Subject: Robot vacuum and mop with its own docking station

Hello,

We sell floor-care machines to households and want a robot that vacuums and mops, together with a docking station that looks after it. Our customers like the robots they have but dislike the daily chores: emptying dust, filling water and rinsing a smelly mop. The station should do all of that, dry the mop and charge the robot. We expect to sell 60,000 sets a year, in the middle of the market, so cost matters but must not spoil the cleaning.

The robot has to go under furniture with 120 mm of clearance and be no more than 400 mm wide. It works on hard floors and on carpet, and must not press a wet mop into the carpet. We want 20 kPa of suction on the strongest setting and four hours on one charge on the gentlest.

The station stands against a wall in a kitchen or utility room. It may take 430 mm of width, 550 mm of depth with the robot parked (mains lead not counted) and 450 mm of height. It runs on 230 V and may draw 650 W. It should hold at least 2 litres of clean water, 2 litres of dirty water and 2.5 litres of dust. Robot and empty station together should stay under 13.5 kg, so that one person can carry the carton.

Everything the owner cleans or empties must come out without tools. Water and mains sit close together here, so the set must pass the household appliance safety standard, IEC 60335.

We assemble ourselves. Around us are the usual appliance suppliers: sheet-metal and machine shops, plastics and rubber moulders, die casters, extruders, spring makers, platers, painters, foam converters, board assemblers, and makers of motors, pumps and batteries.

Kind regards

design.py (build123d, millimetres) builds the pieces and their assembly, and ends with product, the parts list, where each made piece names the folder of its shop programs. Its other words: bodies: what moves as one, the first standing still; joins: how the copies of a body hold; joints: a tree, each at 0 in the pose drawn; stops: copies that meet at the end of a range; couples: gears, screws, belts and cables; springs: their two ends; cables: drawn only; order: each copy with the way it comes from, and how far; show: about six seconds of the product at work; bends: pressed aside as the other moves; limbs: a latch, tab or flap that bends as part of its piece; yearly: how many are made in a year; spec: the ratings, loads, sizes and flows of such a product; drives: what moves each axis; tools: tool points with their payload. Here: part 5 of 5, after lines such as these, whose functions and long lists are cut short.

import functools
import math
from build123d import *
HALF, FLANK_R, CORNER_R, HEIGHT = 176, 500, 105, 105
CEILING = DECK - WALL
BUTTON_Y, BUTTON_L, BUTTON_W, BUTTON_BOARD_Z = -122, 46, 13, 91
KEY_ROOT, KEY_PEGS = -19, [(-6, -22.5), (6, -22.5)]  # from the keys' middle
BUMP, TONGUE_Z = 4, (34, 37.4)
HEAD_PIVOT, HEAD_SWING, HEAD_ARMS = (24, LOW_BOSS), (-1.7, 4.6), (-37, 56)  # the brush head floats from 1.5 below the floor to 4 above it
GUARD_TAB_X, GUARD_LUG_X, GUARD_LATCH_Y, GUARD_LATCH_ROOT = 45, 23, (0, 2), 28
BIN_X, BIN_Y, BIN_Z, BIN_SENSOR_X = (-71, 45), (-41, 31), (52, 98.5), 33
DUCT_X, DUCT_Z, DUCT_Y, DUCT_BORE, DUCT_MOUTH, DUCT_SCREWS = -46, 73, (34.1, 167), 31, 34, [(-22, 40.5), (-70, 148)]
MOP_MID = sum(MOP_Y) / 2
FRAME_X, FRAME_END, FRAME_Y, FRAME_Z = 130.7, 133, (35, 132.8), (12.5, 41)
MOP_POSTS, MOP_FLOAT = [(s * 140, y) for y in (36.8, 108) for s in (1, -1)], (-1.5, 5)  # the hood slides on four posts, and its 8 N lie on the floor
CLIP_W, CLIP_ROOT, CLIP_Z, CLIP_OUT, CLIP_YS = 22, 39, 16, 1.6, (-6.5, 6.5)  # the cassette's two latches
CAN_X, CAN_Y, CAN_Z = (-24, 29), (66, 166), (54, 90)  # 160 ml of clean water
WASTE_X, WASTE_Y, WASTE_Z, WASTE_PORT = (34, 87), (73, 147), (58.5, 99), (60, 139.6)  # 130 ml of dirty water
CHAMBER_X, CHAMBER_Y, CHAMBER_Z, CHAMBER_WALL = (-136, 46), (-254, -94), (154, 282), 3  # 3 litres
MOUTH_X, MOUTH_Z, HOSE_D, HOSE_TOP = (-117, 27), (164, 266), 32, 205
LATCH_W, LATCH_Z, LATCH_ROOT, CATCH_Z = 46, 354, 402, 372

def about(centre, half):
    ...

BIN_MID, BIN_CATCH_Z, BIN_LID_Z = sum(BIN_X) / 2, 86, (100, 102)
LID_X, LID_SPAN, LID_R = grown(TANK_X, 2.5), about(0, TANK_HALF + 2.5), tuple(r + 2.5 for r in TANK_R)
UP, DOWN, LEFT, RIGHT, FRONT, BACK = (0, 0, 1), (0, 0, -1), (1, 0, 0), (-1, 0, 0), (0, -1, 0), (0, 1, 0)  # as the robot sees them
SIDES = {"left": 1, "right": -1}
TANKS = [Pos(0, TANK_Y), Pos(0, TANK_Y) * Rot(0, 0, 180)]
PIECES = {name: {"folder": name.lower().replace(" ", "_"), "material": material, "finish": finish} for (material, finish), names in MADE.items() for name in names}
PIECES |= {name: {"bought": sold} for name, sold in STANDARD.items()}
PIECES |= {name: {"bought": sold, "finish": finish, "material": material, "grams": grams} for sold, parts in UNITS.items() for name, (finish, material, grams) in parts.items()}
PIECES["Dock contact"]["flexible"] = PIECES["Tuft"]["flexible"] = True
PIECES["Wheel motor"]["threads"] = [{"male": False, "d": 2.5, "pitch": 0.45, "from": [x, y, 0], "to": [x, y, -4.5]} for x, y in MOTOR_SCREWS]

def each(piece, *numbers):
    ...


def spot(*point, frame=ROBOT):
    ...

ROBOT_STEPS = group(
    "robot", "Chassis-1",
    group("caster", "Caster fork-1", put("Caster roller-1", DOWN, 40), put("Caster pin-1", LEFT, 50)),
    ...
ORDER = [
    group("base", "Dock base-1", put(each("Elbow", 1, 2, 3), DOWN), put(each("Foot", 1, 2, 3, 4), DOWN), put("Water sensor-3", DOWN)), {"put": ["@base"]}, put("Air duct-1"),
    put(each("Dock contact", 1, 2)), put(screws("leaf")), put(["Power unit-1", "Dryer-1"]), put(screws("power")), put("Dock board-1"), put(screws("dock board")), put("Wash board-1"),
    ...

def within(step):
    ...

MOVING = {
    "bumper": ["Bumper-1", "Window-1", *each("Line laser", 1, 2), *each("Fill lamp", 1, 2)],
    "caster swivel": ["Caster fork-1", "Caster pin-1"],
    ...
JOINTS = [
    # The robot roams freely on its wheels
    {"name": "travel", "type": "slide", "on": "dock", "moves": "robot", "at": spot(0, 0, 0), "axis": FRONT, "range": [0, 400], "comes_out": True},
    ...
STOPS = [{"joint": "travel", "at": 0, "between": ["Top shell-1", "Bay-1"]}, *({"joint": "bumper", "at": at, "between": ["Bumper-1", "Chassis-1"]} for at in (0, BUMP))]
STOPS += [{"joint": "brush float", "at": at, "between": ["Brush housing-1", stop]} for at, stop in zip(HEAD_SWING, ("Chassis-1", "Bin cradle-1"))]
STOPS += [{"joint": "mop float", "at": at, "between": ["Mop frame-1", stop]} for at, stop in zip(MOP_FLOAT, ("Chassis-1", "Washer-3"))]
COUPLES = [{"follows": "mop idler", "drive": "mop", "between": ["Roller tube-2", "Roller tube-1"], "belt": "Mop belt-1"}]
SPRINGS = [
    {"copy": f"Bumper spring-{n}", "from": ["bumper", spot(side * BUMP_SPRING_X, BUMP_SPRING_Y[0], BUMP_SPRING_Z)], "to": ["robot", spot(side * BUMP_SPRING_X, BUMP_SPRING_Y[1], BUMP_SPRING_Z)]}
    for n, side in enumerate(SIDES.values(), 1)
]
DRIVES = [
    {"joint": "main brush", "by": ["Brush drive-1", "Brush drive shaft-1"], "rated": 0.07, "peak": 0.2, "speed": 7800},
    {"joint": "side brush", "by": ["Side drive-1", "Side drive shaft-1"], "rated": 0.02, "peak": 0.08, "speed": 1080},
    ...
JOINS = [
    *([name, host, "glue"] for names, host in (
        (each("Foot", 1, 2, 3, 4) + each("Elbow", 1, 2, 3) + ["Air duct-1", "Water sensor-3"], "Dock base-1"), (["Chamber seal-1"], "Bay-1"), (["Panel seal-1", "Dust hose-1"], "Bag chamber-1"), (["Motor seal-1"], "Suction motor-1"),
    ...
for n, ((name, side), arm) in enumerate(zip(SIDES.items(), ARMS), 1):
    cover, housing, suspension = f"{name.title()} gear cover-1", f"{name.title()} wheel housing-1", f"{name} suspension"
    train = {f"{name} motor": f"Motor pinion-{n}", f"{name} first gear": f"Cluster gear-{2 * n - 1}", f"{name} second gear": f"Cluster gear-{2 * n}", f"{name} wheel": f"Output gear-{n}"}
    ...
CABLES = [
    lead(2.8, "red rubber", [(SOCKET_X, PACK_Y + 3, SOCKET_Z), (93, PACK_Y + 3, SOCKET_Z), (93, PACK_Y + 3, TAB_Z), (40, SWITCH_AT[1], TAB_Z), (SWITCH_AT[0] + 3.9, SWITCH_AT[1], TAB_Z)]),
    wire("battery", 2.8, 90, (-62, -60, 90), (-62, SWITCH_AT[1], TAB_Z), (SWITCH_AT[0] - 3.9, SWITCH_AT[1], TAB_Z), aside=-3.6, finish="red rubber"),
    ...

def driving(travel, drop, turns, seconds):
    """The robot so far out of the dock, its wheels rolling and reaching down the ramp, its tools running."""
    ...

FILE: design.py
# The belt keeps running while the robot backs in, so that the mop climbs the ramp under its own drive
SHOW = [
    {"move": {"mop": 360}, "seconds": 0.6},
    driving(130, 0, 1, 1), driving(170, 5, 2, 0.4), driving(205, 12, 3, 0.4), driving(300, 16.5, 4, 0.8),
    {"move": {"bumper": BUMP, "caster swivel": 90}, "seconds": 0.3}, {"move": {"bumper": 0, "caster swivel": 0}, "seconds": 0.3},
    *({"move": {"brush float": swing, "mop float": lift}, "seconds": 0.3} for swing, lift in ((HEAD_SWING[1], MOP_FLOAT[1]), (HEAD_SWING[0], MOP_FLOAT[0]), (0, 0))),
    driving(205, 12, 5, 0.7), driving(170, 5, 6, 0.3), driving(130, 0, 7, 0.3), driving(0, 0, 8, 1),
]

# Dust: from the robot's duct through the rear port and the dock's hose to the bag
FLOWS = [{"of": "air", "in": spot(DUCT_X, DUCT_Y[0] + 6, DUCT_Z), "out": [DUCT_X, CHAMBER_Y[1] - 10, HOSE_TOP], "bore": 22}]
LIMBS = [  # a key meets its switch at 0.8 degrees; the switch's own 0.2 mm follow
    {"name": f"{name} key", "of": "Buttons-1", "box": [[min(span), KEY_ROOT, BUTTON_BOARD_Z], [max(span), BUTTON_W, HEIGHT + 1]], "at": spot(side * BUTTON_L / 4, BUTTON_Y + KEY_ROOT, CEILING - 0.6), "axis": RIGHT, "range": [0, 0.8]}
    for name, side in SIDES.items() for span in [(0, side * BUTTON_L)]
] + [
    {"name": f"latch {n}", "of": f"Tank lid-{n}", "box": [[LID_X[1] - 2.3, -LATCH_W / 2 - 0.5, LATCH_Z - 1], [LID_X[1] + 1, LATCH_W / 2 + 0.5, LATCH_ROOT]], "at": spot(LID_X[1] - 1, 0, LATCH_ROOT, frame=tank), "axis": axis, "range": [0, 4.2]}
    for n, (tank, axis) in enumerate(zip(TANKS, (FRONT, BACK)), 1)
]


def latch(name, piece, spans, at, axis, angle):
    return {"name": name, "of": piece, "box": [list(corner) for corner in zip(*map(sorted, spans))], "at": spot(*at), "axis": axis, "range": [0, angle]}


for (name, side), axis in zip(SIDES.items(), (FRONT, BACK)):
    LIMBS += [
        latch(f"{name} mop latch", "Mop frame-1", ((side * (FRAME_X - 0.6), side * (FRAME_END + 9)), about(MOP_MID, CLIP_W / 2 + 0.5), (0, CLIP_ROOT)), (side * (FRAME_X + 1), MOP_MID, CLIP_ROOT), axis, 4),
        latch(f"{name} guard latch", "Brush housing-1", (about(side * GUARD_LUG_X, 7.5), (GUARD_LATCH_Y[0] - 0.5, GUARD_LATCH_Y[1] + 9), (0, GUARD_LATCH_ROOT)), (side * GUARD_LUG_X, sum(GUARD_LATCH_Y) / 2, GUARD_LATCH_ROOT), LEFT, 5),
    ]
for name, y, out, axis in zip(("front", "rear"), BIN_Y, (-1, 1), (RIGHT, LEFT)):
    LIMBS += [latch(f"{name} bin latch", "Bin lid-1", (about(BIN_MID, 10.5), (y + out * 0.5, y + out * 3), (BIN_CATCH_Z - 5, BIN_LID_Z[0])), (BIN_MID, y + out * 1.8, BIN_LID_Z[0]), axis, 6)]

product = {
    "name": "Robot vacuum with belt mop and service dock",
    "yearly": 60000,
    "pieces": PIECES,
    "bodies": {"dock": ["Dock base-1"], "robot": [name for name in within(ROBOT_STEPS) if not any(name in names for names in MOVING.values())], **MOVING},
    "joins": JOINS,
    "joints": JOINTS,
    "stops": STOPS,
    "couples": COUPLES,
    "springs": SPRINGS,
    "limbs": LIMBS,
    # the bristles sweep over the ramp's rail, and the throat's lip folds under the bin as the head rises
    "bends": [[tuft, "Ramp-1"] for tuft in each("Tuft", 1, 2)] + [["Throat seal-1", "Dust bin-1"]],
    "drives": DRIVES,
    "tools": [
        {"on": piece, "at": spot(*(sum(span) / 2 for span in spans)), "payload_kg": kg}
        for piece, spans, kg in (("Dust bin-1", (BIN_X, BIN_Y, BIN_Z), 0.15), ("Water tank-1", (CAN_X, CAN_Y, CAN_Z), 0.16), ("Waste box-1", (WASTE_X, WASTE_Y, WASTE_Z), 0.14))
    ],
    "cables": CABLES,
    "order": ORDER,
    "show": SHOW,
    "spec": {"grams": 11940, "volts": 230, "watts": 650, "run_hours": 4, "flows": FLOWS},
}
